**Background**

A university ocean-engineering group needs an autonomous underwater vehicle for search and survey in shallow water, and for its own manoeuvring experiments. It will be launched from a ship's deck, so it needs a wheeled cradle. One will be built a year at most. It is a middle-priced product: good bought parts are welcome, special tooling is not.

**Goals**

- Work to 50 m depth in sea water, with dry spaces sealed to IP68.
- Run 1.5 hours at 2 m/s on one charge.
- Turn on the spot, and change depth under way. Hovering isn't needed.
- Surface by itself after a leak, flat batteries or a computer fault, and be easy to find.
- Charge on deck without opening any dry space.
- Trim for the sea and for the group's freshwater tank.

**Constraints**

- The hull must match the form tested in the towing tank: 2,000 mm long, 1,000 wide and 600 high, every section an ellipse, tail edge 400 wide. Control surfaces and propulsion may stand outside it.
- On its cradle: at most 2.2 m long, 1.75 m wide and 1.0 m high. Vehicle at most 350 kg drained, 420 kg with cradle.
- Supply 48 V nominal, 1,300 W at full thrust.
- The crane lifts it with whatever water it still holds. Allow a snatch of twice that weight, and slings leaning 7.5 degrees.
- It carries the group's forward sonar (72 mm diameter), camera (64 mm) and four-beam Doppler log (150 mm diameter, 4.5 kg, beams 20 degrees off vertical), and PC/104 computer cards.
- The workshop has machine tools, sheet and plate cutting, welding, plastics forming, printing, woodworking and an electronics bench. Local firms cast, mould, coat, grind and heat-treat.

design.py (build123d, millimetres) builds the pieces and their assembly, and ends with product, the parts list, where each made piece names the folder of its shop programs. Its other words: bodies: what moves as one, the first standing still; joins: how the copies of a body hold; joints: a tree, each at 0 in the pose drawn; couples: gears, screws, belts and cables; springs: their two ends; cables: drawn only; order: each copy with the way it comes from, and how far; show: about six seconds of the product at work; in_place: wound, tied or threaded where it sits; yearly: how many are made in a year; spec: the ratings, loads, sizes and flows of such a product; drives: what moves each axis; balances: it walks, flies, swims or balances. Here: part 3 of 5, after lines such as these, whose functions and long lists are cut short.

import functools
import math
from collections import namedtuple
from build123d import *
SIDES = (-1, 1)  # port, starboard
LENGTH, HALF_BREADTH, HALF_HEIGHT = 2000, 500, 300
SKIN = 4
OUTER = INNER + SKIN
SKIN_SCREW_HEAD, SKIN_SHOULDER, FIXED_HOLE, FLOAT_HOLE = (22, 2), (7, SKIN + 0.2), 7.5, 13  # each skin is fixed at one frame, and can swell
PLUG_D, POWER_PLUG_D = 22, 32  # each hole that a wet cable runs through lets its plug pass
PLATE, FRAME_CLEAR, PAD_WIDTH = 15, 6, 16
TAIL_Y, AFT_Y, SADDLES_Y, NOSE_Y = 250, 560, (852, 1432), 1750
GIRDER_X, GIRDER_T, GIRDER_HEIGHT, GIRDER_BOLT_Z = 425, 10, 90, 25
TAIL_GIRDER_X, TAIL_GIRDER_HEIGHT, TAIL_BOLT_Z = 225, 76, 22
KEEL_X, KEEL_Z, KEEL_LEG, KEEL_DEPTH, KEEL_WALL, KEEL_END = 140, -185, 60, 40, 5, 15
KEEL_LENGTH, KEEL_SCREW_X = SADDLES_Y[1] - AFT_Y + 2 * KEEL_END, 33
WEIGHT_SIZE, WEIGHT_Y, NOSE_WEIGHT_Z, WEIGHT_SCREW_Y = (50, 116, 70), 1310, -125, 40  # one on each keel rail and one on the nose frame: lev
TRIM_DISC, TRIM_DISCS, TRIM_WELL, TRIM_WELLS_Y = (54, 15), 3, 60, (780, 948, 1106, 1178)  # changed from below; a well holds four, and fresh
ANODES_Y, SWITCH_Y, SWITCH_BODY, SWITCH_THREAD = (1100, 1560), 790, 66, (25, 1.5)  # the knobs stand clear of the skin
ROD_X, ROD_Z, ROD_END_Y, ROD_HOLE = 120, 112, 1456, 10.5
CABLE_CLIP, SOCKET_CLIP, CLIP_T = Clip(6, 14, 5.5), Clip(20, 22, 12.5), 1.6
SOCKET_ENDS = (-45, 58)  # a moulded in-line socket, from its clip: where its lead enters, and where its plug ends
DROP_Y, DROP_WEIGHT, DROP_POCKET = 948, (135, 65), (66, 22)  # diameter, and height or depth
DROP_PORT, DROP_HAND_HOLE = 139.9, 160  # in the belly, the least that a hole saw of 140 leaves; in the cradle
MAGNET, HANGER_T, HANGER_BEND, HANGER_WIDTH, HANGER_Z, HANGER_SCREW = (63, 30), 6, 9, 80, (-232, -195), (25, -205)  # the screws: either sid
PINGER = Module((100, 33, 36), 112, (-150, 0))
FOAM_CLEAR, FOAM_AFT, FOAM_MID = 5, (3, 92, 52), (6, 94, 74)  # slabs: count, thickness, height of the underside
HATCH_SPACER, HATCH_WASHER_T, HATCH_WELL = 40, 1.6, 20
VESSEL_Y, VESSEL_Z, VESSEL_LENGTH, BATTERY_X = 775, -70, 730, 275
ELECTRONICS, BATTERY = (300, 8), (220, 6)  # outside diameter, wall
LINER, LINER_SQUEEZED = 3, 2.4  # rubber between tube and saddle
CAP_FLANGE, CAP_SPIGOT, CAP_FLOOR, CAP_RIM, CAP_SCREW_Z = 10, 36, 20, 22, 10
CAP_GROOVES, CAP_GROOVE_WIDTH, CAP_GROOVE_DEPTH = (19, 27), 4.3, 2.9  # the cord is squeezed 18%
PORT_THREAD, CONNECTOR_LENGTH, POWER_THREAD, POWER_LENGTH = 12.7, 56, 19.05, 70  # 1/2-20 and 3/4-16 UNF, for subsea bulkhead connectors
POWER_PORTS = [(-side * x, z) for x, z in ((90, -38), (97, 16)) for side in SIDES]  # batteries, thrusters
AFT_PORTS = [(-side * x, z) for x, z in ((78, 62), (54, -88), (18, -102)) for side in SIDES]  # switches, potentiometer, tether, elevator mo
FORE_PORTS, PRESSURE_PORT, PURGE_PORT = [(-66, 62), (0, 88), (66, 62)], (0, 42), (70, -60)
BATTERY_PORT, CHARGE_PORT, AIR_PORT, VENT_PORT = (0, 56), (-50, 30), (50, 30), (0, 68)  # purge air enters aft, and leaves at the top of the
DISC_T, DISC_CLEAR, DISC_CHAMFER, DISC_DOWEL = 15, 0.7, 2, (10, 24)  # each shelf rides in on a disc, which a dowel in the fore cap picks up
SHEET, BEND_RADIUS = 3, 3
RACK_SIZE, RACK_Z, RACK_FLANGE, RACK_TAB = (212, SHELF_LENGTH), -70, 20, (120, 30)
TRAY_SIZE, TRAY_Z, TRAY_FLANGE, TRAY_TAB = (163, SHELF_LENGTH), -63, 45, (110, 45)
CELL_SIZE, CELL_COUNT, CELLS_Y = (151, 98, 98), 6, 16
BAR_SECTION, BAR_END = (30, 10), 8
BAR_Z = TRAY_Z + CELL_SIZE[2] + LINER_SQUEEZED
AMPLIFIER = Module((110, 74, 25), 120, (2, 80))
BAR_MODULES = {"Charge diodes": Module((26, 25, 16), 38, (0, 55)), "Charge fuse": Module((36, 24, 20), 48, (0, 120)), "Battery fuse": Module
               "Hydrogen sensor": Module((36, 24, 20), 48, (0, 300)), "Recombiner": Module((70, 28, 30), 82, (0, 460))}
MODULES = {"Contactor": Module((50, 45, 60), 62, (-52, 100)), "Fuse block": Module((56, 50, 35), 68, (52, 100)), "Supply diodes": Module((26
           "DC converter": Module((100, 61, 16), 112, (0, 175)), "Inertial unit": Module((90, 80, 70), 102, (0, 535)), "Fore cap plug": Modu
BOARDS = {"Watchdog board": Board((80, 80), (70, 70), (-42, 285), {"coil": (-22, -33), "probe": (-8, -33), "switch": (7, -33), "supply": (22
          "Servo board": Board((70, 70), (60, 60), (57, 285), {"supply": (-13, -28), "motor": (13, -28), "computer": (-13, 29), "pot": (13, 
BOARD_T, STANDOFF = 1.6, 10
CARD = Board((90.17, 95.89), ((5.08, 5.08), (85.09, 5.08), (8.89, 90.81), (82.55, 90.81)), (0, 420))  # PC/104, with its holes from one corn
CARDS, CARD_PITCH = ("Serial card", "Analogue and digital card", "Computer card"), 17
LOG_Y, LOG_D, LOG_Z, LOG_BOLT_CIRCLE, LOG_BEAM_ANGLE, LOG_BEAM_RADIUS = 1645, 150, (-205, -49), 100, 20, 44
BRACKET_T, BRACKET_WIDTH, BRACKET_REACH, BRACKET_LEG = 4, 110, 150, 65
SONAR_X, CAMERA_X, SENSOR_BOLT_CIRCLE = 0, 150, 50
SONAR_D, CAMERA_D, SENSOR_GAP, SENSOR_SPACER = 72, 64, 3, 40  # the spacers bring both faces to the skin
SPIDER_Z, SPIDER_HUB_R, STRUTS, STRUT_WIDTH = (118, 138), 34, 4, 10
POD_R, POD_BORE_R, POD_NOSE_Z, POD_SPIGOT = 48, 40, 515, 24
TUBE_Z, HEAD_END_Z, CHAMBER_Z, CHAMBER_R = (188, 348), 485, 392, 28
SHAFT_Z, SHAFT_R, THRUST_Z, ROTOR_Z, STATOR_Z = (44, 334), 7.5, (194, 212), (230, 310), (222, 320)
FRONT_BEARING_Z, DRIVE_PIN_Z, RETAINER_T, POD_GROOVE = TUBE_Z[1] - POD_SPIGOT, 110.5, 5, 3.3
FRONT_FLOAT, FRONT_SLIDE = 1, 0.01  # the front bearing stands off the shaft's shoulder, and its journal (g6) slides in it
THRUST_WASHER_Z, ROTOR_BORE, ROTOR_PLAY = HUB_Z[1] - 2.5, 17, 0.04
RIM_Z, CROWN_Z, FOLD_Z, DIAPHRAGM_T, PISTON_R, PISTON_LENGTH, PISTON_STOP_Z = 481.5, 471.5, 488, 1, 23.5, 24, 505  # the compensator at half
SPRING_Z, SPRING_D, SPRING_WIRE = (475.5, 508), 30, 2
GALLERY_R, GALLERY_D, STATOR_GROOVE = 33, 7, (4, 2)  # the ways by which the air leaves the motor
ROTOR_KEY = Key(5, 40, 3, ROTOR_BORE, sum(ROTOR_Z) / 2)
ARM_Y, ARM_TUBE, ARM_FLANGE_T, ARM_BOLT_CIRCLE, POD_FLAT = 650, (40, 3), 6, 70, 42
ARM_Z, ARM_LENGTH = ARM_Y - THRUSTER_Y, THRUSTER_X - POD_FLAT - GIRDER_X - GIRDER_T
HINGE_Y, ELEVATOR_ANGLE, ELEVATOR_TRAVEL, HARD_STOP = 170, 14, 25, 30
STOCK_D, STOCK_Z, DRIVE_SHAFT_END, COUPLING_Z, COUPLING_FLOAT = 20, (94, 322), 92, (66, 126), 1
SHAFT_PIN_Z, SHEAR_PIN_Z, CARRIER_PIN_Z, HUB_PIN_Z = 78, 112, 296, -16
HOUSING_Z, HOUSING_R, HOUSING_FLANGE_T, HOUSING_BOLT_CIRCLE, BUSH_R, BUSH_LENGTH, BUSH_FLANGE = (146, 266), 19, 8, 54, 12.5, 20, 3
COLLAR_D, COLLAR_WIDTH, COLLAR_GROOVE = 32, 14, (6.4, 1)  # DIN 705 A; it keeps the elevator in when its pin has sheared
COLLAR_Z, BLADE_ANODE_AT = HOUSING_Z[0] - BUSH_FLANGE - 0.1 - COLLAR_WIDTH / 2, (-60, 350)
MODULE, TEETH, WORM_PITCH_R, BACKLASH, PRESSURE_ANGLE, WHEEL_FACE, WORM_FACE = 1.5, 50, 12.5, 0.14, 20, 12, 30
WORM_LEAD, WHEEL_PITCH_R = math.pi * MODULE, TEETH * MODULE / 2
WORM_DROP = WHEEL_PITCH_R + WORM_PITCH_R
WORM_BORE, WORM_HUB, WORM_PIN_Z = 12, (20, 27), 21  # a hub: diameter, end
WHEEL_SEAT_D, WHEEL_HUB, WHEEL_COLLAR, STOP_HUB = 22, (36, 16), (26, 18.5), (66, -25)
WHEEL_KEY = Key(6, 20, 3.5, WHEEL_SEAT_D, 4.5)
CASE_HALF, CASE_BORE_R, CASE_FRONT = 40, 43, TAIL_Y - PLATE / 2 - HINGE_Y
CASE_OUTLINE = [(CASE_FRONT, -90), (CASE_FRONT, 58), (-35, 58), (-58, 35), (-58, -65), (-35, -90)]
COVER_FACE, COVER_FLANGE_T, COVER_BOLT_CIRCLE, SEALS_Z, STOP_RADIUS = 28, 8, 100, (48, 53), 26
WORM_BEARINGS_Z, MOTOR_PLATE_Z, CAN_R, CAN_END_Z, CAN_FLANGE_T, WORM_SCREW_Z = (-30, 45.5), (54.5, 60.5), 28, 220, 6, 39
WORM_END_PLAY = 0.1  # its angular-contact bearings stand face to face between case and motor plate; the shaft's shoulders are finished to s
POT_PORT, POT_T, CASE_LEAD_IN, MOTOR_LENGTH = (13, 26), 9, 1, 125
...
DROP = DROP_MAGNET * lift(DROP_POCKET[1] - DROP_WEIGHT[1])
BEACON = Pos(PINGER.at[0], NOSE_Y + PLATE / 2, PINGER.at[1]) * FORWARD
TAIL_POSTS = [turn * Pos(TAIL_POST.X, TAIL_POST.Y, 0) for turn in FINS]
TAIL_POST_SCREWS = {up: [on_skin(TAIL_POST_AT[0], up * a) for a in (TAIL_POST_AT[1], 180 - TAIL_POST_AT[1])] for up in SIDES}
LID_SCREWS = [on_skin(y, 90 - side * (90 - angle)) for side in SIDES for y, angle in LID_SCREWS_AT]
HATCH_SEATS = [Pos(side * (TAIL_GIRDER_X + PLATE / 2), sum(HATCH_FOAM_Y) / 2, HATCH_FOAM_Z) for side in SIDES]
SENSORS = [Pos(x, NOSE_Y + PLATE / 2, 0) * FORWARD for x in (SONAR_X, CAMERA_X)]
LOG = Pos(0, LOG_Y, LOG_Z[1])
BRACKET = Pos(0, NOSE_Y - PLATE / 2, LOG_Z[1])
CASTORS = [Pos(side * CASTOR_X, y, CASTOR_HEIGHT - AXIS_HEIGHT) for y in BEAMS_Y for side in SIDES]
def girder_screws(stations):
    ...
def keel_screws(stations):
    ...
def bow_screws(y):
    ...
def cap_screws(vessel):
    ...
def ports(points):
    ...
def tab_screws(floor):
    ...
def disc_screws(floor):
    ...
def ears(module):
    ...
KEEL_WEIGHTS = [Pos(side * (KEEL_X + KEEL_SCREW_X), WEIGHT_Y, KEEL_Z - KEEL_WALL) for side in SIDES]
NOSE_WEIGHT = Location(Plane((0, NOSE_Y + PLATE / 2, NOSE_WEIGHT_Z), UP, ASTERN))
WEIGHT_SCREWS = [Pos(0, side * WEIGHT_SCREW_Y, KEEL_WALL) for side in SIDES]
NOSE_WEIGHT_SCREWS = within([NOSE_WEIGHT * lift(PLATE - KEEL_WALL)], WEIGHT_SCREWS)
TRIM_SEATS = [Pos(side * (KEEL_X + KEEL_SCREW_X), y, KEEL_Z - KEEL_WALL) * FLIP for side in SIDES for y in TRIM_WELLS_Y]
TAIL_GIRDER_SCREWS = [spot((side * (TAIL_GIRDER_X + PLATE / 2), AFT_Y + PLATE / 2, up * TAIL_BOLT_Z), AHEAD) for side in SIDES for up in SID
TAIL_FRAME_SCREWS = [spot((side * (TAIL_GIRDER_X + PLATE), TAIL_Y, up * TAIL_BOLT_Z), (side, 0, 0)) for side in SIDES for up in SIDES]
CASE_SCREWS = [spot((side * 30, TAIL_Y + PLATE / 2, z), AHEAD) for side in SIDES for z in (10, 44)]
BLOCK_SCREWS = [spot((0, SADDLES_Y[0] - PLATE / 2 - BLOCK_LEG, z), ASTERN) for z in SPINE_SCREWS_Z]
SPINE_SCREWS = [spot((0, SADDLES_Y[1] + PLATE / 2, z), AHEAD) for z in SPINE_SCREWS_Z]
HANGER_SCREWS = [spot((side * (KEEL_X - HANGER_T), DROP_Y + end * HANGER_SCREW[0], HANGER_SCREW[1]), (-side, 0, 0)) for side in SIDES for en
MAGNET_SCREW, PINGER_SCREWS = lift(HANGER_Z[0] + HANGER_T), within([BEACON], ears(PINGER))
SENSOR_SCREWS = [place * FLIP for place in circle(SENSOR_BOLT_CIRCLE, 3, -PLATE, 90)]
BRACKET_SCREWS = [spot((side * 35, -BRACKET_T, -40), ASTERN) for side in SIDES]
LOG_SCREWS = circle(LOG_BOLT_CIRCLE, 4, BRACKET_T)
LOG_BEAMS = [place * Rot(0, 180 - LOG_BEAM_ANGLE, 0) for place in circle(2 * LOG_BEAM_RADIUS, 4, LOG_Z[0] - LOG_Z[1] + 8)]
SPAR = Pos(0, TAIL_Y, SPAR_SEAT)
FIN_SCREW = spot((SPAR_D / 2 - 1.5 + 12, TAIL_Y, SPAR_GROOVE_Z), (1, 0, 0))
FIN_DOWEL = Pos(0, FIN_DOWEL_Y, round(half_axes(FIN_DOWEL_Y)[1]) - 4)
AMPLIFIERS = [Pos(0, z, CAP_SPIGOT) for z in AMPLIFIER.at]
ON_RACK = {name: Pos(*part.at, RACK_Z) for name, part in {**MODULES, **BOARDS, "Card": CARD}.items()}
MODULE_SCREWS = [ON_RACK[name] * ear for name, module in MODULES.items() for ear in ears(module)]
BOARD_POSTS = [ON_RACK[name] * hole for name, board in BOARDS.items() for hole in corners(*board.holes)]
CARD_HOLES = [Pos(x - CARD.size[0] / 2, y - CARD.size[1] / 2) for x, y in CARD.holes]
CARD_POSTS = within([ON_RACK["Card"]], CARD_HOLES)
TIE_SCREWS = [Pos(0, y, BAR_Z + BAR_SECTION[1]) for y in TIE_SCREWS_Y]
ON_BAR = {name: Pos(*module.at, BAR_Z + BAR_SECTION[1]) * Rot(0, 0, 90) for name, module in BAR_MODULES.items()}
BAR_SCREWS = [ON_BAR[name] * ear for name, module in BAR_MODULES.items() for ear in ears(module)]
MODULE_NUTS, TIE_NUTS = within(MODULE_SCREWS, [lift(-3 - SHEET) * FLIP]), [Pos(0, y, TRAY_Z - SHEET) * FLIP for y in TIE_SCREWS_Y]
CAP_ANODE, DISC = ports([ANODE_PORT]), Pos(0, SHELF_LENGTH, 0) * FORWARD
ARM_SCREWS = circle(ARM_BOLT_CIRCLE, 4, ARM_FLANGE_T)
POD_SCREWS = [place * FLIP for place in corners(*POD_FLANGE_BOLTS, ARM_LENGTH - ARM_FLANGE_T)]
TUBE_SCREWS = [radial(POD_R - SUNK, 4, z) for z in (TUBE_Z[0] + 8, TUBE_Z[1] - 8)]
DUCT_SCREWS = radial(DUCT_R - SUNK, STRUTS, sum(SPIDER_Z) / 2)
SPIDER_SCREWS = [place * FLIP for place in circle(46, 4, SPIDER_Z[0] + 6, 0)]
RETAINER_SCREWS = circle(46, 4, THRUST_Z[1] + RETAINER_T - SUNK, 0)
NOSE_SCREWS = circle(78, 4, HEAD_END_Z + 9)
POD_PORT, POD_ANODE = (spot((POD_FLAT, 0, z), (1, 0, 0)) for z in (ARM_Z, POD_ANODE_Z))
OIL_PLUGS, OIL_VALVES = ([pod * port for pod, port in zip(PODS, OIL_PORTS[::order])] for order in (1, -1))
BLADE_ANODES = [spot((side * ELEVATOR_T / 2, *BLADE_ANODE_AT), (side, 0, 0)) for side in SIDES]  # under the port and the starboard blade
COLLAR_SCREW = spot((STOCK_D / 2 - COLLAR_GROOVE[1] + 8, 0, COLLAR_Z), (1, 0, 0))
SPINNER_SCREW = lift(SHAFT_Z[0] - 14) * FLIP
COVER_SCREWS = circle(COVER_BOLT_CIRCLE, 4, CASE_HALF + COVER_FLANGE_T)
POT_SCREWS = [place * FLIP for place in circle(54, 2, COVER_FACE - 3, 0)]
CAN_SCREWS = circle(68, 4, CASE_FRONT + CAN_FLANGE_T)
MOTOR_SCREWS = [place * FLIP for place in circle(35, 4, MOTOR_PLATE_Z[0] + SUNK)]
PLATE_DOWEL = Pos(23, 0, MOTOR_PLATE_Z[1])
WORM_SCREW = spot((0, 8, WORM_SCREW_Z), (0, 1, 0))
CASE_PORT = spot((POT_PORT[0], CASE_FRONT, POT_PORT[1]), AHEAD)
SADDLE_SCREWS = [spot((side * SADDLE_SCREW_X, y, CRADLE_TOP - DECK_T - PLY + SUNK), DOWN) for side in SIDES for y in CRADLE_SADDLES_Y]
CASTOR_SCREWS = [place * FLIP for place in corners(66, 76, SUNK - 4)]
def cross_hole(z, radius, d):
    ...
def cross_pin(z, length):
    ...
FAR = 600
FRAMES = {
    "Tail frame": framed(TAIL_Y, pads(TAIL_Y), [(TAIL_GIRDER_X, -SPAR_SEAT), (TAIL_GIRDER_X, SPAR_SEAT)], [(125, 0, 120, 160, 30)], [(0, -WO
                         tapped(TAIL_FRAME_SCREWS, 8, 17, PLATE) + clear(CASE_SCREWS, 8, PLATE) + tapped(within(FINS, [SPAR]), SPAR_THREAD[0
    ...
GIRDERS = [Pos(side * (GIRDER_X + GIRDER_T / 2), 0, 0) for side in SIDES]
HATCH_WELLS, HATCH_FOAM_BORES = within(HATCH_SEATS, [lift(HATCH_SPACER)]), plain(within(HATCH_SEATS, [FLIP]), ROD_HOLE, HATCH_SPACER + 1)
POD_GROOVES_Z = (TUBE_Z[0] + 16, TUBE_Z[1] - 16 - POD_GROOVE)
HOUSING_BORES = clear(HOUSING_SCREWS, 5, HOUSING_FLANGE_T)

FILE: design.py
def make_bush_housing():
    r, flange = HOUSING_R - 0.03, TAIL_GIRDER_X - HOUSING_FLANGE_T
    with BuildPart() as part:
        revolve(outline([(BUSH_R, HOUSING_Z[0], 0.5), (r, HOUSING_Z[0], 0.5), (r, flange), (34, flange, 0.5), (34, TAIL_GIRDER_X), (r, TAIL_GIRDER_X), (r, HOUSING_Z[1], 1), (BUSH_R, HOUSING_Z[1], 0.5)]), Axis.Z)
        drill(HOUSING_BORES)
    return part.part


def make_stock_bush():
    bore, seat = STOCK_D / 2 + 0.08, BUSH_R + 0.04
    with BuildPart() as part:
        revolve(outline([(bore, -BUSH_LENGTH), (seat, -BUSH_LENGTH, 0.5), (seat, 0), (16, 0), (16, BUSH_FLANGE), (bore, BUSH_FLANGE)]), Axis.Z)
    return part.part


DRIVE_SHAFT_BORES = cross_hole(HUB_PIN_Z, WHEEL_SEAT_D / 2, 8) + [hole for side in SIDES for hole in cross_hole(side * SHAFT_PIN_Z, STOCK_D / 2, 5 + PIN_PLAY)]
DRIVE_SHAFT_SHOULDER = COVER_FACE - 0.1


def drive_shaft_section(stock=0):
    """stock: what is left to be ground where the bearings and the lip seals run."""
    journal, seat = STOCK_D / 2 + stock, WHEEL_SEAT_D / 2 - 0.01
    half = [(seat, DRIVE_SHAFT_SHOULDER, 0.3), (journal, DRIVE_SHAFT_SHOULDER), (journal, DRIVE_SHAFT_END, 1 + stock), (0, DRIVE_SHAFT_END)]
    return outline([(r, -z, *edge) for r, z, *edge in half[::-1]] + groove(seat, WHEEL_COLLAR[0] / 2, WHEEL_HUB[1], WHEEL_COLLAR[1] - WHEEL_HUB[1]) + half)


def make_drive_shaft():
    with BuildPart() as part:
        revolve(drive_shaft_section(), Axis.Z)
        extrude(key_outline(WHEEL_KEY), WHEEL_KEY.width, mode=Mode.SUBTRACT)
        drill(DRIVE_SHAFT_BORES)
    return part.part


STOP_HUB_BORES = cross_hole(HUB_PIN_Z, STOP_HUB[0] / 2, 8 - PIN_GRIP) + plain([Pos(0, STOP_RADIUS, STOP_HUB[1]) * FLIP], 8 - PIN_GRIP, -STOP_HUB[1] - WHEEL_FACE / 2 + 2, reamed=True)


def make_stop_hub():
    """It keeps the wheel against the shaft's collar, and carries the stop pin."""
    bore, rim = WHEEL_SEAT_D / 2, STOP_HUB[0] / 2
    with BuildPart() as part:
        revolve(outline([(bore, STOP_HUB[1]), (rim, STOP_HUB[1], 0.5), (rim, -WHEEL_FACE / 2, 0.5), (bore, -WHEEL_FACE / 2, 0.5)]), Axis.Z)
        drill(STOP_HUB_BORES)
    return part.part


WORM_SHAFT_BORES = tapped([WORM_SCREW], 4, 6, -0.5) + cross_hole(WORM_PIN_Z, WORM_BORE / 2, 4)


def make_worm_shaft():
    rear, front, end, seat = WORM_BEARINGS_Z[0] + BEARINGS["7000"][2], WORM_BEARINGS_Z[1], MOTOR_PLATE_Z[0] - 0.5, WORM_BORE / 2 - 0.01
    with BuildPart() as part:
        revolve(outline([(0, WORM_BEARINGS_Z[0]), (5, WORM_BEARINGS_Z[0], 0.5), (5, rear), (seat, rear, 0.3), (seat, WORM_HUB[1]), (8.5, WORM_HUB[1]),
                         (8.5, front), (7.5 + GRIP, front), (7.5 + GRIP, end, 0.5), (4, end), (4, 31), (0, 31)]), Axis.Z)
        drill(WORM_SHAFT_BORES)
    return part.part


WORM_ROOM = [(CAN_R, MOTOR_PLATE_Z[0]), (16, WORM_BEARINGS_Z[1] - 0.2), (14.5, WORM_BEARINGS_Z[0] + 8), (13 - GRIP, WORM_BEARINGS_Z[0]), (10, WORM_BEARINGS_Z[0] - 2)]  # radius, floor
CASE_BORES = (tapped(seen_from(HINGE, within(FIXED_ENDS, COVER_SCREWS)), 5, 10, COVER_FLANGE_T) + tapped(seen_from(HINGE, CASE_SCREWS), 8, 17, PLATE)
              + tapped(within([WORM_AXIS], CAN_SCREWS), 5, 12, CAN_FLANGE_T) + tapped([CASE_PORT], PORT_THREAD, 22, through=44) + plain([WORM_AXIS * PLATE_DOWEL], 3 - PIN_GRIP, 6, 6, reamed=True))


def make_gear_case():
    with BuildPart() as part:
        extrude(outline(CASE_OUTLINE, Plane.YZ), CASE_HALF, both=True)
        Cylinder(CASE_BORE_R, 2 * CASE_HALF, rotation=(0, 90, 0), mode=Mode.SUBTRACT)
        for radius, floor in WORM_ROOM:
            with Locations(WORM_AXIS * lift(floor)):
                Cylinder(radius, CASE_FRONT - floor, align=BASE, mode=Mode.SUBTRACT)
        faces = part.faces()
        chamfer([*faces.sort_by(Axis.X)[0].inner_wires().edges(), *faces.sort_by(Axis.X)[-1].inner_wires().edges(), *faces.sort_by(Axis.Y)[-1].inner_wires().edges()], CASE_LEAD_IN)
        drill(CASE_BORES)
    return part.part


COVER_GROOVE_Z, COVER_GROOVE_R, STOP_SLOT = COVER_FACE + 4.5, CASE_BORE_R - 2, (8.6, 5)  # width, depth
COVER_BORES = clear(COVER_SCREWS, 5, COVER_FLANGE_T) + tapped(POT_SCREWS, 3, 7, 3)


def stop_slot():
    with BuildSketch() as sketch:
        SlotArc(Edge.make_circle(STOP_RADIUS, start_angle=90 - HARD_STOP, end_angle=90 + HARD_STOP), STOP_SLOT[0])
    return lift(COVER_FACE) * sketch.sketch


def make_gear_cover():
    """Bearing inside, two lip seals outside; the ends of the slot are the hard stops."""
    spigot, face, end = CASE_BORE_R - 0.03, CASE_HALF + COVER_FLANGE_T, SEALS_Z[1] + 5
    with BuildPart() as part:
        revolve(outline([(16 - GRIP, COVER_FACE, 0.5), (spigot, COVER_FACE, 1), *groove(spigot, COVER_GROOVE_R, COVER_GROOVE_Z, POD_GROOVE), (spigot, CASE_HALF), (57, CASE_HALF), (57, face, 0.5), (23, face), (23, end, 1),
                         (15, end, 0.5), (15, SEALS_Z[0]), (13, SEALS_Z[0]), (13, COVER_FACE + 7), (16 - GRIP, COVER_FACE + 7)]), Axis.Z)
        extrude(stop_slot(), STOP_SLOT[1], mode=Mode.SUBTRACT)
        drill(COVER_BORES)
    return part.part


MOTOR_PLATE_BORES = countersunk(MOTOR_SCREWS, 4, 6) + plain([PLATE_DOWEL], 3.1, 7)


def make_motor_plate():
    with BuildPart() as part:
        revolve(sleeve(25, 2 * CAN_R - 0.06, *MOTOR_PLATE_Z, 0.4), Axis.Z)
        drill(MOTOR_PLATE_BORES)
    return part.part


CAN_GROOVE_Z, CAN_GROOVE_R, CAN_GROOVE = MOTOR_PLATE_Z[1] + 4, CAN_R - 1.6, 2.65
CAN_BORES = clear(CAN_SCREWS, 5, CAN_FLANGE_T) + tapped([lift(CAN_END_Z)], PORT_THREAD, 0, through=8)


def make_motor_can():
    r, start, flange = CAN_R - 0.05, MOTOR_PLATE_Z[1] + WORM_END_PLAY, CASE_FRONT + CAN_FLANGE_T
    with BuildPart() as part:
        revolve(outline([(23, start), (r, start, 1), *groove(r, CAN_GROOVE_R, CAN_GROOVE_Z, CAN_GROOVE), (r, CASE_FRONT), (39.5, CASE_FRONT), (39.5, flange, 0.5), (27, flange), (27, CAN_END_Z, 1),
                         (0, CAN_END_Z), (0, CAN_END_Z - 8), (23, CAN_END_Z - 8)]), Axis.Z)
        drill(CAN_BORES)
    return part.part


# ---------------------------------------------------------------- cradle

DECK = Pos(0, LENGTH / 2, CRADLE_TOP - DECK_T)
DECK_BOARDS = [Pos(side * (CRADLE_WIDTH - BOARD_WIDTH) / 2, LENGTH / 2, CRADLE_TOP - DECK_T - PLY) for side in SIDES]
BEAMS = [Pos(0, y, CRADLE_TOP - DECK_T - 2 * PLY) for y in BEAMS_Y]
PILOT = 4.2
HAND_BORES = [[Bore(Pos(side * (KEEL_X + KEEL_SCREW_X), y, CRADLE_TOP), d, DECK_T + PLY + 1) for y, d in HAND_HOLES] for side in SIDES]
DECK_BORES = (plain(seen_from(DECK, SADDLE_SCREWS), CLEARANCE[6], DECK_T + 1, PLY - SUNK)
              + [b._replace(place=DECK.inverse() * b.place) for b in sum(HAND_BORES, [Bore(Pos(0, DROP_Y, CRADLE_TOP), DROP_HAND_HOLE, DECK_T + 1)])])
BEAM_BORES = plain(seen_from(BEAMS[0], within(CASTORS[:2], CASTOR_SCREWS)), PILOT, PLY + 1, 4 - SUNK)


def deck_board_bores(k):
    count = len(CRADLE_SADDLES_Y)
    return (countersunk(seen_from(DECK_BOARDS[k], SADDLE_SCREWS[k * count:][:count]), 6, PLY, 2)
            + plain(seen_from(DECK_BOARDS[k], within(CASTORS[k::2], CASTOR_SCREWS)), PILOT, 19, PLY + 4 - SUNK)
            + [b._replace(place=DECK_BOARDS[k].inverse() * b.place) for b in HAND_BORES[k]])


def panel(width, length, thickness, bores):
    with BuildPart() as part:
        Box(width, length, thickness, align=BASE)
        drill(bores)
    return part.part


def make_cradle_deck():
    return panel(CRADLE_WIDTH, LENGTH, DECK_T, DECK_BORES)


def make_port_deck_board():
    return panel(BOARD_WIDTH, LENGTH, PLY, deck_board_bores(0))


def make_starboard_deck_board():
    return panel(BOARD_WIDTH, LENGTH, PLY, deck_board_bores(1))


def make_castor_beam():
    return panel(CRADLE_WIDTH, BEAM_WIDTH, PLY, BEAM_BORES)


def make_cradle_rail():
    with BuildPart() as part:
        Box(RAIL_SECTION[0], RAIL_Y[1] - RAIL_Y[0], RAIL_SECTION[1])
    return part.part


def saddle_axes(k):
    return [max(pair) + SADDLE_CLEAR for pair in zip(*(half_axes(CRADLE_SADDLES_Y[k] + side * PLY / 2, OUTER) for side in SIDES))]


def saddle_bores(k):
    lashing = plain([spot((side * LASHING_HOLE[0], -PLY / 2, LASHING_HOLE[1]), ASTERN) for side in SIDES], LASHING_HOLE[2], PLY + 1)
    return plain([spot((side * SADDLE_SCREW_X, 0, CRADLE_TOP), DOWN) for side in SIDES], PILOT, 42) + ([] if k else lashing)


def saddle(k):
    """The rails butt against the aft saddle, and lie in notches of the others."""
    half, corner = CRADLE_WIDTH / 2, 50 if k == 0 else 25
    with BuildPart() as part:
        with BuildSketch(Plane.XZ):
            add(outline([(-half, CRADLE_TOP), (half, CRADLE_TOP), (half, SADDLE_TOPS[k], corner), (-half, SADDLE_TOPS[k], corner)], Plane.XY))
            Ellipse(*saddle_axes(k), mode=Mode.SUBTRACT)
            for side in SIDES if k else ():
                with Locations((side * half, RAIL_Z)):
                    Rectangle(2 * RAIL_SECTION[0], RAIL_SECTION[1] + 0.2, mode=Mode.SUBTRACT)
                with Locations([(side * (half - RAIL_SECTION[0] + 3.5), RAIL_Z + up * (RAIL_SECTION[1] / 2 - 3.4)) for up in SIDES]):
                    Circle(5.2, mode=Mode.SUBTRACT)  # reliefs for the cutter
        extrude(amount=PLY / 2, both=True)
        drill(saddle_bores(k))
    return part.part


def make_saddle_a():
    return saddle(0)


def make_saddle_b():
    return saddle(1)


def make_saddle_c():
    return saddle(2)


def make_saddle_d():
    return saddle(3)


def make_saddle_e():
    return saddle(4)


def make_saddle_f():
    return saddle(5)


def make_saddle_g():
    return saddle(6)


# ---------------------------------------------------------------- bought parts

def turned(points):
    with BuildPart() as part:
        revolve(outline(points), Axis.Z)
    return part.part


def ring(bore, outside, start, end):
    return turned([(bore / 2, start), (outside / 2, start), (outside / 2, end), (bore / 2, end)])


def with_hexagon(points, across, start, end, mode=Mode.ADD):
    with BuildPart() as part:
        revolve(outline(points), Axis.Z)
        with BuildSketch(Plane.XY.offset(start)):
            RegularPolygon(across / 2, 6, major_radius=False)
        extrude(amount=end - start, mode=mode)
    return part.part


@functools.cache
def standard(name):
    """A catalogue part by its name."""
    kind, size = name.split()
    d, length = (*map(float, size.lstrip("M").split("x")), 0)[:2]
    r = d / 2
    if kind == "ISO4762":
        head, key = CAP_HEAD[d]
        return with_hexagon([(0, -length), (r, -length, 0.1 * d), (r, 0), (head / 2, 0), (head / 2, d, 0.1 * d), (0, d)], key, r, d, Mode.SUBTRACT)
    if kind == "ISO4017":
        return with_hexagon([(0, -length), (r, -length, 0.1 * d), (r, 0), (0, 0)], CAP_HEAD[d][0], 0, 2 * d / 3)
    if kind == "ISO7380":
        return with_hexagon([(0, -length), (r, -length, 0.12 * d), (r, 0), (0.95 * d, 0), (0.95 * d, 0.08 * d), (0.8 * d, 0.3 * d, -r), (0.4 * d, 0.55 * d), (0, 0.55 * d)], 0.6 * d, 0.15 * d, d, Mode.SUBTRACT)
    if kind == "ISO10642":
        return with_hexagon([(0, -length), (r, -length, 0.1 * d), (r, -0.62 * d), (1.12 * d, 0), (0, 0)], 0.6 * d, -0.4 * d, 0, Mode.SUBTRACT)
    if kind == "ISO4026":
        return with_hexagon([(0, -length), (r, -length, 0.12 * d), (r, 0), (0, 0)], r, -0.39 * length, 0, Mode.SUBTRACT)
    if kind == "WOOD":
        return turned([(0, -length), (0.25, -length), (r, 1.2 * d - length), (r, -r), (d, 0), (0, 0)])
    if kind == "ISO2338":
        return turned([(0, 0), (r, 0, 0.1 * d), (r, length, 0.1 * d), (0, length)])
    if kind == "ROD":
        return ring(0, d, -length, 0)
    if kind == "ISO7089":
        return ring(*WASHERS[d][:2], 0, WASHERS[d][2])
    if kind == "CLINCH":
        shank, body, height = CLINCH_NUTS[d]
        return turned([(r, -0.9), (shank / 2, -0.9), (shank / 2, 0), (body / 2, 0), (body / 2, height), (r, height)])
    if kind == "STANDOFF":
        return ring(d, 4.2, 0, length)
    across, hexagon, height = LOCK_NUTS[d]
    return drilled(with_hexagon([(0, 0), (0.47 * across, 0), (0.47 * across, height, 0.1 * d), (0, height)], across, 0, hexagon), plain([lift(height)], d, height + 1))


def o_ring(floor, cord):
    """As it sits, stretched onto the floor of its groove."""
    with BuildPart() as part:
        Torus(floor + cord / 2, cord / 2)
    return part.part


def bearing(number, outer):
    bore, outside, width = BEARINGS[number]
    race = bore + 0.32 * (outside - bore)
    return ring(race + 0.6, outside, 0, width) if outer else ring(bore, race, 0, width)


def skin_screw():
    """The shoulder seats on the frame, and the skin slides under the head."""
    (head, height), (shoulder, length) = SKIN_SCREW_HEAD, SKIN_SHOULDER
    return with_hexagon([(0, -10), (2.5, -10, 0.5), (2.5, 0), (shoulder / 2, 0), (shoulder / 2, length), (head / 2, length), (head / 2, length + 0.5), (4, length + height, -10), (0, length + height)],
                        3, length - 1, length + height, Mode.SUBTRACT)


def parallel_key(key):
    with BuildPart() as part:
        extrude(key_outline(key), key.width)
    return part.part


def stator():
    """Two grooves along the back of its iron let the air out."""
    with BuildPart() as part:
        revolve(sleeve(48, 2 * POD_BORE_R - 0.06, *STATOR_Z), Axis.Z)
        with GridLocations(0, 2 * POD_BORE_R, 1, 2):
            Box(STATOR_GROOVE[0], 2 * STATOR_GROOVE[1], STATOR_Z[1], align=BASE, mode=Mode.SUBTRACT)
    return part.part


def rotor():
    with BuildPart() as part:
        revolve(sleeve(0, 47, *ROTOR_Z), Axis.Z)
        extrude(keyed_bore(ROTOR_KEY), ROTOR_Z[1], mode=Mode.SUBTRACT)
    return part.part


def half_gap(radius):
    """Of the worm's thread, along its axis."""
    return WORM_LEAD / 4 + (radius - WORM_PITCH_R) * math.tan(math.radians(PRESSURE_ANGLE))


def worm():
    """Single start, right hand. Its lead angle of 3.4 degrees locks the elevators."""
    root, tip, half = WORM_PITCH_R - 1.25 * MODULE, WORM_PITCH_R + MODULE, WORM_FACE / 2
    gap = Face(Wire.make_polygon([(r, 0, side * half_gap(r)) for r, side in ((root, -1), (tip + 0.5, -1), (tip + 0.5, 1), (root, 1))]))
    turn = Solid.sweep(gap, Wire([Edge.make_helix(WORM_LEAD, WORM_LEAD, WORM_PITCH_R)]), is_frenet=True)
    with BuildPart() as part:
        revolve(outline([(WORM_BORE / 2, -half), (tip, -half), (tip, half), (WORM_HUB[0] / 2, half), (WORM_HUB[0] / 2, WORM_HUB[1]), (WORM_BORE / 2, WORM_HUB[1])]), Axis.Z)
        for k in range(-4, 4):
            add(turn.moved(lift(k * WORM_LEAD)), mode=Mode.SUBTRACT)
        drill(cross_hole(WORM_PIN_Z, WORM_HUB[0] / 2, 4 - PIN_GRIP))
    return part.part


def wheel_flank(z, side, radius):
    """Where the worm's flank at that radius touches a tooth in the plane at z: radius and angle on the wheel."""
    (along, depth), (along1, depth1) = ((side * (half_gap(r) - BACKLASH / 2) + MODULE / 2 * math.asin(z / r), math.sqrt(r * r - z * z) - WORM_PITCH_R) for r in (radius, radius + 0.001))
    touch = -depth * (depth1 - depth) / (along1 - along)
    return math.hypot(touch, WHEEL_PITCH_R - depth), math.atan2(touch, WHEEL_PITCH_R - depth) - (touch - along) / WHEEL_PITCH_R


def wheel_gap(z):
    floor = WORM_DROP - math.sqrt((WORM_PITCH_R + 1.25 * MODULE) ** 2 - z * z)
    flanks = [[wheel_flank(z, side, WORM_PITCH_R + MODULE * k) for k in (1, 0, -1.1)] for side in (1, -1)]
    near, far = ([Vector(r, 0, z).rotate(Axis.Z, math.degrees(a) + k * 360 / TEETH) for r, a in [(floor, flank[0][1]), *flank]] for k, flank in enumerate(flanks))
    return Wire([Edge.make_three_point_arc(*near[1:]), Edge.make_line(near[3], far[3]), Edge.make_three_point_arc(*far[:0:-1]), *Wire.make_polygon([far[1], far[0], near[0], near[1]], close=False).edges()])


def worm_wheel():
    """Throated, with teeth that wrap the worm and touch it along a line."""
    half, rim = WHEEL_FACE / 2, WHEEL_PITCH_R + 1.5 * MODULE
    with BuildPart() as part:
        revolve(outline([(0, -half), (rim, -half), (rim, half), (WHEEL_HUB[0] / 2, half), (WHEEL_HUB[0] / 2, WHEEL_HUB[1]), (0, WHEEL_HUB[1])]), Axis.Z)
        Torus(WORM_DROP, WORM_PITCH_R - MODULE, mode=Mode.SUBTRACT)
        with PolarLocations(0, TEETH):
            add(Solid.make_loft([wheel_gap((half + 0.2) * k / 2) for k in range(-2, 3)]), mode=Mode.SUBTRACT)
        extrude(keyed_bore(WHEEL_KEY), WHEEL_HUB[1], both=True, mode=Mode.SUBTRACT)
    return part.part


def set_collar():
    return drilled(ring(STOCK_D, COLLAR_D, COLLAR_Z - COLLAR_WIDTH / 2, COLLAR_Z + COLLAR_WIDTH / 2), plain([COLLAR_SCREW], 6, 9))


def bar_liner():
    with BuildPart() as part:
        with Locations((0, CELLS_Y, BAR_Z)):
            Box(BAR_SECTION[0], CELL_COUNT * CELL_SIZE[1], LINER, align=(Align.CENTER, Align.MIN, Align.MAX))
    return part.part


def circlip():
    with BuildPart() as part:
        revolve(sleeve(14.3, 19.5, THRUST_Z[0] - 1, THRUST_Z[0]), Axis.Z, 335)
    return part.part


def module_box(module):
    with BuildPart() as part:
        Box(*module.size, align=BASE)
        Box(module.span + 9, module.size[1], 3, align=BASE)
        drill(clear(ears(module), 4, 3))
    return part.part


def pinger():
    length, d, height = PINGER.size
    with BuildPart() as part:
        with Locations(lift(height - d / 2)):
            Cylinder(d / 2, length, rotation=(0, 90, 0))
        Box(length - 20, d / 2, d / 2, align=BASE)
        Box(PINGER.span + 9, d / 2, 3, align=BASE)
        drill(clear(ears(PINGER), 4, 3))
    return part.part

def inline_socket():
    """Moulded onto its lead, with its plug and locking sleeve."""
    (start, end), body = SOCKET_ENDS, SOCKET_CLIP.bore / 2
    return turned([(0, start), (4, start), (body, start + 20), (body, 14), (PLUG_D / 2, 14), (PLUG_D / 2, 40), (8, 40), (5, end), (0, end)])


def computer_card():
    with BuildPart() as part:
        with Locations(lift(CARD_PITCH - BOARD_T)):
            Box(*CARD.size, BOARD_T, align=BASE)
        with Locations((0, 0, 8)):
            Box(60, 70, CARD_PITCH - 9, align=BASE)
        with Locations(CARD_HOLES):
            Cylinder(3, CARD_PITCH, align=BASE)
            Hole(1.7)
    return part.part


def battery_block():
    with BuildPart() as part:
        Box(*CELL_SIZE, align=BASE)
        with Locations([(side * 50, 0, CELL_SIZE[2]) for side in SIDES]):
            Box(12, 7, 6, align=BASE)
    return part.part


def port_fitting(points, thread=PORT_THREAD, across=19):
    return with_hexagon([(0, -CAP_FLOOR + 1), (thread / 2, -CAP_FLOOR + 1), (thread / 2, 0), (across / 2 - 0.5, 0), *points], across, 0, 9)


def hull_switch(knob):
    """knob: its outline beyond the body."""
    stud = SWITCH_THREAD[0] / 2
    return with_hexagon([(0, -22), (stud, -22), (stud, 0), (17, 0), (17, SWITCH_BODY - 4), (6, SWITCH_BODY - 4), *[(r, SWITCH_BODY + z, *edge) for r, z, *edge in [(6, 0), *knob]]], 34, 0, 8)


def rotary_switch():
    with BuildPart() as part:
        add(hull_switch([(16, 0), (16, 5), (0, 5)]))
        with BuildSketch(Plane.XY.offset(SWITCH_BODY)):
            SlotOverall(44, 10)
        extrude(amount=22)
    return part.part


def nose_sensor(d, length):
    return drilled(turned([(0, -45), (10, -45), (10, 0), (d / 2, 0), (d / 2, length, -12), (0, length)]), tapped(SENSOR_SCREWS, 6, 12, PLATE))


def doppler_log():
    height = LOG_Z[0] - LOG_Z[1]
    with BuildPart() as part:
        revolve(outline([(0, height + 6), (25, height + 6), (LOG_D / 2, height + 24), (LOG_D / 2, 0), (10, 0), (10, 25), (0, 25)]), Axis.Z)
        with Locations(LOG_BEAMS):
            Cylinder(22, 16, align=(Align.CENTER, Align.CENTER, Align.MAX))
        drill(tapped(LOG_SCREWS, 6, 12, BRACKET_T))
    return part.part


def potentiometer():
    with BuildPart() as part:
        revolve(sleeve(30.4, 44, COVER_FACE - POT_T, COVER_FACE), Axis.Z)
        with Locations([(side * 25.5, 0, COVER_FACE - 3) for side in SIDES]):
            Box(11, 9, 3, align=BASE)
        drill(clear(POT_SCREWS, 3, 3))
    return part.part


def gearmotor():
    face = MOTOR_PLATE_Z[1]
    return drilled(turned([(4.1, face - 2), (12.48, face - 2), (12.48, face), (21, face), (21, face + MOTOR_LENGTH, 2), (0, face + MOTOR_LENGTH), (0, face + 20), (4.1, face + 20)]), tapped(MOTOR_SCREWS, 4, 8, 6 - SUNK))


def gearmotor_shaft():
    with BuildPart() as part:
        revolve(sleeve(0, 7.98, 32, MOTOR_PLATE_Z[1] + 19.9), Axis.Z)
        with Locations((0, 3, 32)):
            Box(10, 2, 15, align=(Align.CENTER, Align.MIN, Align.MIN), mode=Mode.SUBTRACT)
    return part.part


def diaphragm():
    """Its fold rolls between the piston's skirt and the nose cap's bore; the bead is squeezed between head and cap."""
    t, top, fold = DIAPHRAGM_T, FOLD_Z + (CHAMBER_R - PISTON_R) / 2, (CHAMBER_R - PISTON_R) / 2 - 0.1
    return turned([(0, CROWN_Z), (PISTON_R + t, CROWN_Z, -2 - t), (PISTON_R + t, top - t, t - fold), (CHAMBER_R - t, top - t, t - fold), (CHAMBER_R - t, RIM_Z - 0.3), (32.5, RIM_Z - 0.3), (32.5, RIM_Z + 2.3),
                   (CHAMBER_R, RIM_Z + 2.3), (CHAMBER_R, top, -fold), (PISTON_R, top, -fold), (PISTON_R, CROWN_Z + t, -2), (0, CROWN_Z + t)])


def grommet(cable_d, hole, wall):
    return turned([(cable_d / 2, -wall), (hole / 2 + 0.2, -wall), (hole / 2 + 0.2, 0), (hole / 2 + 4, 0), (hole / 2 + 4, 3, -2), (cable_d / 2, 3)])


def p_clip(clip):
    with BuildPart() as part:
        with Locations((-6, 0, 0)):
            Box(clip.arm + 6, 12, CLIP_T, align=(Align.MIN, Align.CENTER, Align.MIN))
        with Locations((clip.arm, 0, clip.height)):
            Cylinder(clip.height - 0.2, 12, rotation=(90, 0, 0))
            Cylinder(clip.bore / 2, 12, rotation=(90, 0, 0), mode=Mode.SUBTRACT)
        Hole(CLEARANCE[5] / 2)
    return part.part


def seal_head():
    """Carbon face, bellows and spring, on a spacer sleeve that bears on the circlip."""
    bore, face, back = SHAFT_R - GRIP, SPIDER_Z[1] + 8, THRUST_Z[0] - 1
    return turned([(bore, face), (12, face), (12, face + 24), (9.5, face + 24), (9.5, back), (bore, back)])


def liner(vessel):
    return ring(vessel[0], vessel[0] + 2 * LINER, -PLATE / 2, PLATE / 2)


def trim_weight():
    with BuildPart() as part:
        Box(*WEIGHT_SIZE, align=(Align.CENTER, Align.CENTER, Align.MAX))
        drill(tapped(WEIGHT_SCREWS, 6, 16, KEEL_WALL))
    return part.part


def lifting_eye():
    """A swivel lifting point on a neck that reaches through the skin."""
    with BuildPart() as part:
        revolve(outline([(0, -26), (8, -26), (8, 0), (17, 0), (17, 22), (14, 22), (14, 24), (17, 24), (17, 31), (0, 31)]), Axis.Z)
        with Locations(lift(50)):
            Torus(24.5, 7, rotation=(90, 0, 0))
    return part.part


def castor():
    wheel = 50
    with BuildPart() as part:
        Box(86, 100, 4, align=(Align.CENTER, Align.CENTER, Align.MAX))
        with Locations(lift(-18)):
            Cylinder(32, 14, align=BASE)
        extrude(outline([(-26, -18), (-38, wheel - CASTOR_HEIGHT - 12, -8), (-12, wheel - CASTOR_HEIGHT - 12, -8), (26, -18)], Plane.YZ), 21, both=True)
        with Locations((0, -25, wheel - CASTOR_HEIGHT)):
            Cylinder(wheel, 32, rotation=(0, 90, 0))
        drill(countersunk(CASTOR_SCREWS, 6, 4, 2))
    return part.part


def saddle_pad(k):
    a, b = saddle_axes(k)
    with BuildPart() as part:
        with BuildSketch(Plane.XZ):
            Ellipse(a, b)
            Ellipse(a - SADDLE_CLEAR - 1, b - SADDLE_CLEAR - 1, mode=Mode.SUBTRACT)
            with Locations((0, SADDLE_TOPS[k])):
                Rectangle(CRADLE_WIDTH, FAR, align=(Align.CENTER, Align.MAX), mode=Mode.INTERSECT)
        extrude(amount=PLY / 2, both=True)
    return part.part


def strap():
    run = [[u + (v - u) * k / 4 for u, v in zip(a, b)] for a, b in zip(STRAP_RUN, STRAP_RUN[1:]) for k in range(4)] + [STRAP_RUN[-1]]
    sections = []
    for angle, y, slack in [(180 - a - 360, y, slack) for a, y, slack in run[:0:-1]] + run:
        out = direction(on_skin(y, angle))
        sag = Vector(out.X, 0, out.Z).normalized() * slack + out * 0.3
        aft, fore = (on_skin(y + side * STRAP_WIDTH / 2, angle).position + sag for side in SIDES)
        sections.append(Wire.make_polygon([aft, fore, fore + out * STRAP_T, aft + out * STRAP_T]))
    with BuildPart() as part:
        add(Solid.make_loft(sections, ruled=True))
    return part.part


def ratchet():
    with BuildPart() as part:
        extrude(outline([(-130, 0), (45, 0), (45, 8), (20, 26, -10), (-25, 30, -10), (-60, 14), (-130, 8)], Plane.XZ), STRAP_WIDTH / 2 + 3, both=True)
        with Locations((-45, 0, 4)):
            Box(150, STRAP_WIDTH, 30, align=BASE, mode=Mode.SUBTRACT)
        with Locations((0, 0, 16), (-120, 0, 5)):
            Cylinder(4.5, STRAP_WIDTH + 2, rotation=(90, 0, 0))
    return part.part


# ---------------------------------------------------------------- where each copy goes

def along_pods(*heights):
    return within(PODS, [lift(z) for z in heights])


def slabs(start, foam):
    return [Pos(0, start + PLATE / 2 + 0.5 + k * foam[1], 0) * FORWARD for k in range(foam[0])]


HERE = [Location()]
WORM_TURN = Rot(0, 0, 90 + TEETH * ELEVATOR_ANGLE)  # a tooth of the wheel points straight down when the elevators are level
RODS = [spot((side * ROD_X, ROD_END_Y, ROD_Z), AHEAD) for side in SIDES]
ROD_SEATS = [spot((side * ROD_X, y, ROD_Z), out) for y, out in ((AFT_Y - PLATE / 2, ASTERN), (SADDLES_Y[1] + PLATE / 2, AHEAD)) for side in SIDES]
CAP_SEALS = [lift(z + CAP_GROOVE_WIDTH / 2) for z in CAP_GROOVES]
ELECTRONICS_CAPS, BATTERY_CAPS = [AFT_CAPS[0], FORE_CAPS[0]], [AFT_CAPS[1], FORE_CAPS[1], AFT_CAPS[2], FORE_CAPS[2]]
LINERS = [Pos(0, y - VESSEL_Y, 0) * way for y, way in zip(SADDLES_Y, (FORWARD, BACKWARD))]
VESSEL_ANODES = within(ELECTRONICS_CAPS + BATTERY_CAPS, CAP_ANODE)
WORM_PLACE = WORM * WORM_TURN
SMALL_ANODES = within(PODS, [POD_ANODE]) + [stock * anode for stock, anode in zip(STOCKS, BLADE_ANODES)]

PLACES = {
    **{name: [Pos(0, f.y, 0)] for name, f in FRAMES.items()},
    **{f"Saddle {letter}": [Pos(0, y, 0)] for letter, y in zip("ABCDEFG", CRADLE_SADDLES_Y)},
    **{name: [RACK * ON_RACK[name]] for name in MODULES},
    **{name: within(TRAYS, [ON_BAR[name]]) for name in BAR_MODULES},
    **{name: [RACK * ON_RACK[name] * lift(STANDOFF - SHEET)] for name in BOARDS},
    **{name: [RACK * ON_RACK["Card"] * lift(k * CARD_PITCH)] for k, name in enumerate(CARDS)},
    **dict.fromkeys(("Lower shell", "Fore deck", "Aft deck", "Upper fin", "Hatch foam", "Hatch cover", "Strap"), HERE),
    **dict.fromkeys(("Duct", "Duct spider", "Wet bush", "Output cone", "Bearing retainer", "Motor tube", "Pod head", "Nose cap", "Propeller shaft", "Spinner",
                     "Thruster stator", "Thruster rotor", "Rotor key", "Seal seat", "Seal head", "Shaft circlip", "Compensator diaphragm", "Compensator piston"), PODS),
    **dict.fromkeys(("Thrust bearing inner ring", "Thrust bearing outer ring"), along_pods(THRUST_Z[0], sum(THRUST_Z) / 2)),
    **dict.fromkeys(("Front bearing inner ring", "Front bearing outer ring"), along_pods(FRONT_BEARING_Z + FRONT_FLOAT)),
    **dict.fromkeys(("Wheel bearing inner ring", "Wheel bearing outer ring"), within(FIXED_ENDS, [lift(COVER_FACE)])),
    **dict.fromkeys(("Worm rear bearing inner ring", "Worm rear bearing outer ring"), [WORM * lift(WORM_BEARINGS_Z[0])]),
    **dict.fromkeys(("Worm front bearing inner ring", "Worm front bearing outer ring"), [WORM * lift(WORM_BEARINGS_Z[1])]),
    **dict.fromkeys(("Tail girder", "Bush housing", "Gear cover"), FIXED_ENDS),
    **dict.fromkeys(("Elevator", "Elevator stock", "Shear coupling", "Stock collar"), STOCKS),
    **dict.fromkeys(("Elevator carrier", "Clamp bar"), CARRIERS),
    **dict.fromkeys(("Drive shaft", "Worm wheel", "Wheel key", "Stop hub", "Potentiometer rotor"), STOCKS[1:]),
    **dict.fromkeys(("Motor plate", "Motor can", "Elevator gearmotor"), [WORM]),
    **dict.fromkeys(("Worm", "Worm shaft", "Gearmotor shaft"), [WORM_PLACE]),
    **dict.fromkeys(("Arm tube", "Arm root flange"), ARMS),
    **dict.fromkeys(("Battery tray", "Battery bar", "Bar liner"), TRAYS),
    **dict.fromkeys(("Battery tube", "Battery aft cap"), AFT_CAPS[1:]),
    **dict.fromkeys(("Electronics tube", "Electronics aft cap"), AFT_CAPS[:1]),
    "Port ledge": LEDGES[:1], "Starboard ledge": LEDGES[1:],
    "Ledge insert": within(LID_SCREWS, [lift(-SKIN)]), "Hatch cover screw, locking patch": LID_SCREWS,
    "Lower fin": FINS[1:], "Fin spar": within(FINS, [SPAR]), "Fin dowel": within(FINS, [FIN_DOWEL]), "Fin set screw, locking patch": within(FINS, [FIN_SCREW]),
    "Skin screw, locking patch": skin_screws(STATIONS, -1) + skin_screws(STATIONS, 1), "Tail post": TAIL_POSTS, "Post screw, locking patch": TAIL_POST_SCREWS[-1] + TAIL_POST_SCREWS[1],
    "Side girder": GIRDERS, "Keel rail": KEELS, "Girder screw": girder_screws(STATIONS[1:]), "Keel screw, thread lock": keel_screws(STATIONS[1:4]),
    "Tail screw": TAIL_GIRDER_SCREWS + TAIL_FRAME_SCREWS + CASE_SCREWS, "Bow screw, thread lock": [p for y in SADDLES_Y for p in bow_screws(y)],
    "Lifting block": [BLOCK], "Block screw, thread lock": BLOCK_SCREWS, "Spine": [SPINE], "Spine screw, thread lock": SPINE_SCREWS,
    "Lifting boss": BOSSES, "Boss screw, thread lock": within(BOSSES, [lift(-GIRDER_T) * FLIP]), "Lifting eye": EYES,
    "Trim weight": [*KEEL_WEIGHTS, NOSE_WEIGHT], "Weight screw, thread lock": within(KEEL_WEIGHTS, WEIGHT_SCREWS), "Nose weight screw, thread lock": NOSE_WEIGHT_SCREWS,
    "Anode": ANODES, "Anode screw": within(ANODES, [lift(8)]),
    "Trim disc": within(TRIM_SEATS, [lift(k * TRIM_DISC[1]) for k in range(TRIM_DISCS)]), "Trim nut": within(TRIM_SEATS, [lift(-KEEL_WALL) * FLIP]),
    "Trim screw, locking patch": within(TRIM_SEATS, [lift(TRIM_DISCS * TRIM_DISC[1])]),
    "Magnet hanger": [HANGER], "Hanger screw, thread lock": HANGER_SCREWS, "Hanger nut": within(HANGER_SCREWS, [lift(-HANGER_T - KEEL_WALL) * FLIP]),
    "Drop magnet": [DROP_MAGNET], "Magnet screw, thread lock": [HANGER * MAGNET_SCREW], "Drop weight": [DROP], "Transit screw": [DROP * FLIP],
    "Pinger": [BEACON], "Pinger screw, thread lock": PINGER_SCREWS,
    "Tether socket": [TETHER_SOCKET], "Purge coupling": AIR_SOCKETS, "Charge socket": CHARGE_SOCKETS, "Socket clip": SOCKET_CLIPS,
    "Small anode": SMALL_ANODES, "Small anode screw, locking patch": within(SMALL_ANODES, [lift(4)]),
    "Cut-off switch": SWITCHES[:1], "Computer switch": SWITCHES[1:],
    "Sonar": within(SENSORS[:1], [lift(SENSOR_SPACER)]), "Camera": within(SENSORS[1:], [lift(SENSOR_SPACER)]),
    "Sensor spacer": within(SENSORS, circle(SENSOR_BOLT_CIRCLE, 3, 0, 90)), "Sensor screw": within(SENSORS, SENSOR_SCREWS),
    "Log bracket": [BRACKET], "Bracket screw, thread lock": within([BRACKET], BRACKET_SCREWS), "Doppler log": [LOG], "Log screw, thread lock": within([LOG], LOG_SCREWS),
    "Aft foam": slabs(AFT_Y, FOAM_AFT), "Mid foam": slabs(SADDLES_Y[0], FOAM_MID), "Tie rod": RODS, "Rod washer": ROD_SEATS, "Rod nut": within(ROD_SEATS, [lift(2)]),
    "Hatch spacer": HATCH_SEATS, "Hatch washer": HATCH_WELLS, "Hatch screw, locking patch": within(HATCH_WELLS, [lift(HATCH_WASHER_T)]),
    "Tether clip": [TETHER_CLIP], "Clip screw": within([TETHER_CLIP, *SOCKET_CLIPS], [lift(CLIP_T)]),
    "Purge valve": within(FORE_CAPS[:1], ports([PURGE_PORT])), "Vessel anode": VESSEL_ANODES, "Vessel anode screw": within(VESSEL_ANODES, [lift(8)]),
    "Fuse screw, thread lock": within(TRAYS, BAR_SCREWS), "Tie nut": within(TRAYS, TIE_NUTS), "Module nut": within([RACK], MODULE_NUTS),
    "Electronics ring": ELECTRONICS_CAPS, "Battery ring": BATTERY_CAPS, "Electronics fore cap": FORE_CAPS[:1], "Battery fore cap": FORE_CAPS[1:],
    "Electronics seal": within(ELECTRONICS_CAPS, CAP_SEALS), "Battery seal": within(BATTERY_CAPS, CAP_SEALS),
    "Electronics liner": within(VESSELS[:1], LINERS), "Battery liner": within(VESSELS[1:], LINERS),
    "Electronics cap screw": within(ELECTRONICS_CAPS, cap_screws(ELECTRONICS)), "Battery cap screw": within(BATTERY_CAPS, cap_screws(BATTERY)),
    "Aft connector": within(AFT_CAPS[:1], ports(AFT_PORTS)), "Fore connector": within(FORE_CAPS[:1], ports(FORE_PORTS)), "Pressure sensor": within(FORE_CAPS[:1], ports([PRESSURE_PORT])),
    "Power connector": within(AFT_CAPS[:1], ports(POWER_PORTS[:2])), "Thruster connector": within(AFT_CAPS[:1], ports(POWER_PORTS[2:])),
    "Battery connector": within(AFT_CAPS[1:], ports([BATTERY_PORT])), "Charge connector": within(AFT_CAPS[1:], ports([CHARGE_PORT])),
    "Purge inlet": within(AFT_CAPS[1:], ports([AIR_PORT])), "Vent valve": within(FORE_CAPS[1:], ports([VENT_PORT])),
    "Rack disc": [RACK * DISC], "Tray disc": within(TRAYS, [DISC]), "Disc screw": within([RACK], disc_screws(RACK_Z)) + within(TRAYS, disc_screws(TRAY_Z)),
    "Disc dowel": within(FORE_CAPS, [lift(CAP_SPIGOT - DISC_DOWEL[1] / 2)]),
    "Battery leak probe": within(AFT_CAPS[1:], [Pos(0, 12 - BATTERY[0] / 2, CAP_SPIGOT)]), "Drive leak probe": [WORM * Pos(0, -17, CAN_END_Z - 8) * FLIP],
    "Board rack": [RACK], "Rack screw, thread lock": within([RACK], tab_screws(RACK_Z)), "Tray screw, thread lock": within(TRAYS, tab_screws(TRAY_Z)), "Tie screw": within(TRAYS, TIE_SCREWS),
    "Battery": within(TRAYS, [Pos(0, CELLS_Y + (k + 0.5) * CELL_SIZE[1], TRAY_Z) for k in range(CELL_COUNT)]),
    "Thruster amplifier": within(AFT_CAPS[:1], AMPLIFIERS), "Amplifier screw, thread lock": within(within(AFT_CAPS[:1], AMPLIFIERS), ears(AMPLIFIER)),
    "Module screw, thread lock": within([RACK], MODULE_SCREWS), "Card screw": within([RACK * lift(3 * CARD_PITCH)], CARD_POSTS), "Leak probe": [RACK * Pos(0, 75, RACK_Z - SHEET)],
    "Standoff": within([RACK * lift(-SHEET)], BOARD_POSTS), "Board screw": within([RACK * lift(STANDOFF - SHEET + BOARD_T)], BOARD_POSTS),
    "Arm pod flange": within(ARMS, [lift(ARM_LENGTH - ARM_FLANGE_T)]), "Arm screw, thread lock": within(ARMS, ARM_SCREWS), "Pod screw, thread lock": within(ARMS, POD_SCREWS),
    "Port propeller": PODS[:1], "Starboard propeller": PODS[1:], "Drive pin": within(PODS, [cross_pin(DRIVE_PIN_Z, 30)]), "Spinner screw, locking patch": within(PODS, [SPINNER_SCREW]),
    "Compensator spring": along_pods(SPRING_Z[0]), "Pod seal": along_pods(*[z + POD_GROOVE / 2 for z in POD_GROOVES_Z]),
    "Tube screw, thread lock": within(PODS, sum(TUBE_SCREWS, [])), "Duct screw, locking patch": within(PODS, DUCT_SCREWS), "Spider screw, thread lock": within(PODS, SPIDER_SCREWS), "Retainer screw, thread lock": within(PODS, RETAINER_SCREWS),
    "Nose screw, thread lock": within(PODS, NOSE_SCREWS), "Pod connector": within(PODS, [POD_PORT]), "Oil plug": within(OIL_PLUGS, [lift(1)]), "Plug seal": OIL_PLUGS,
    "Oil fill valve": OIL_VALVES, "Thrust washer": along_pods(THRUST_WASHER_Z),
    "Gear case": [HINGE], "Cover screw": within(FIXED_ENDS, COVER_SCREWS), "Cover seal": within(FIXED_ENDS, [lift(COVER_GROOVE_Z + POD_GROOVE / 2)]),
    "Lip seal": within(FIXED_ENDS, [lift(z) for z in SEALS_Z]), "Potentiometer": FIXED_ENDS[1:], "Potentiometer screw": within(FIXED_ENDS[1:], POT_SCREWS),
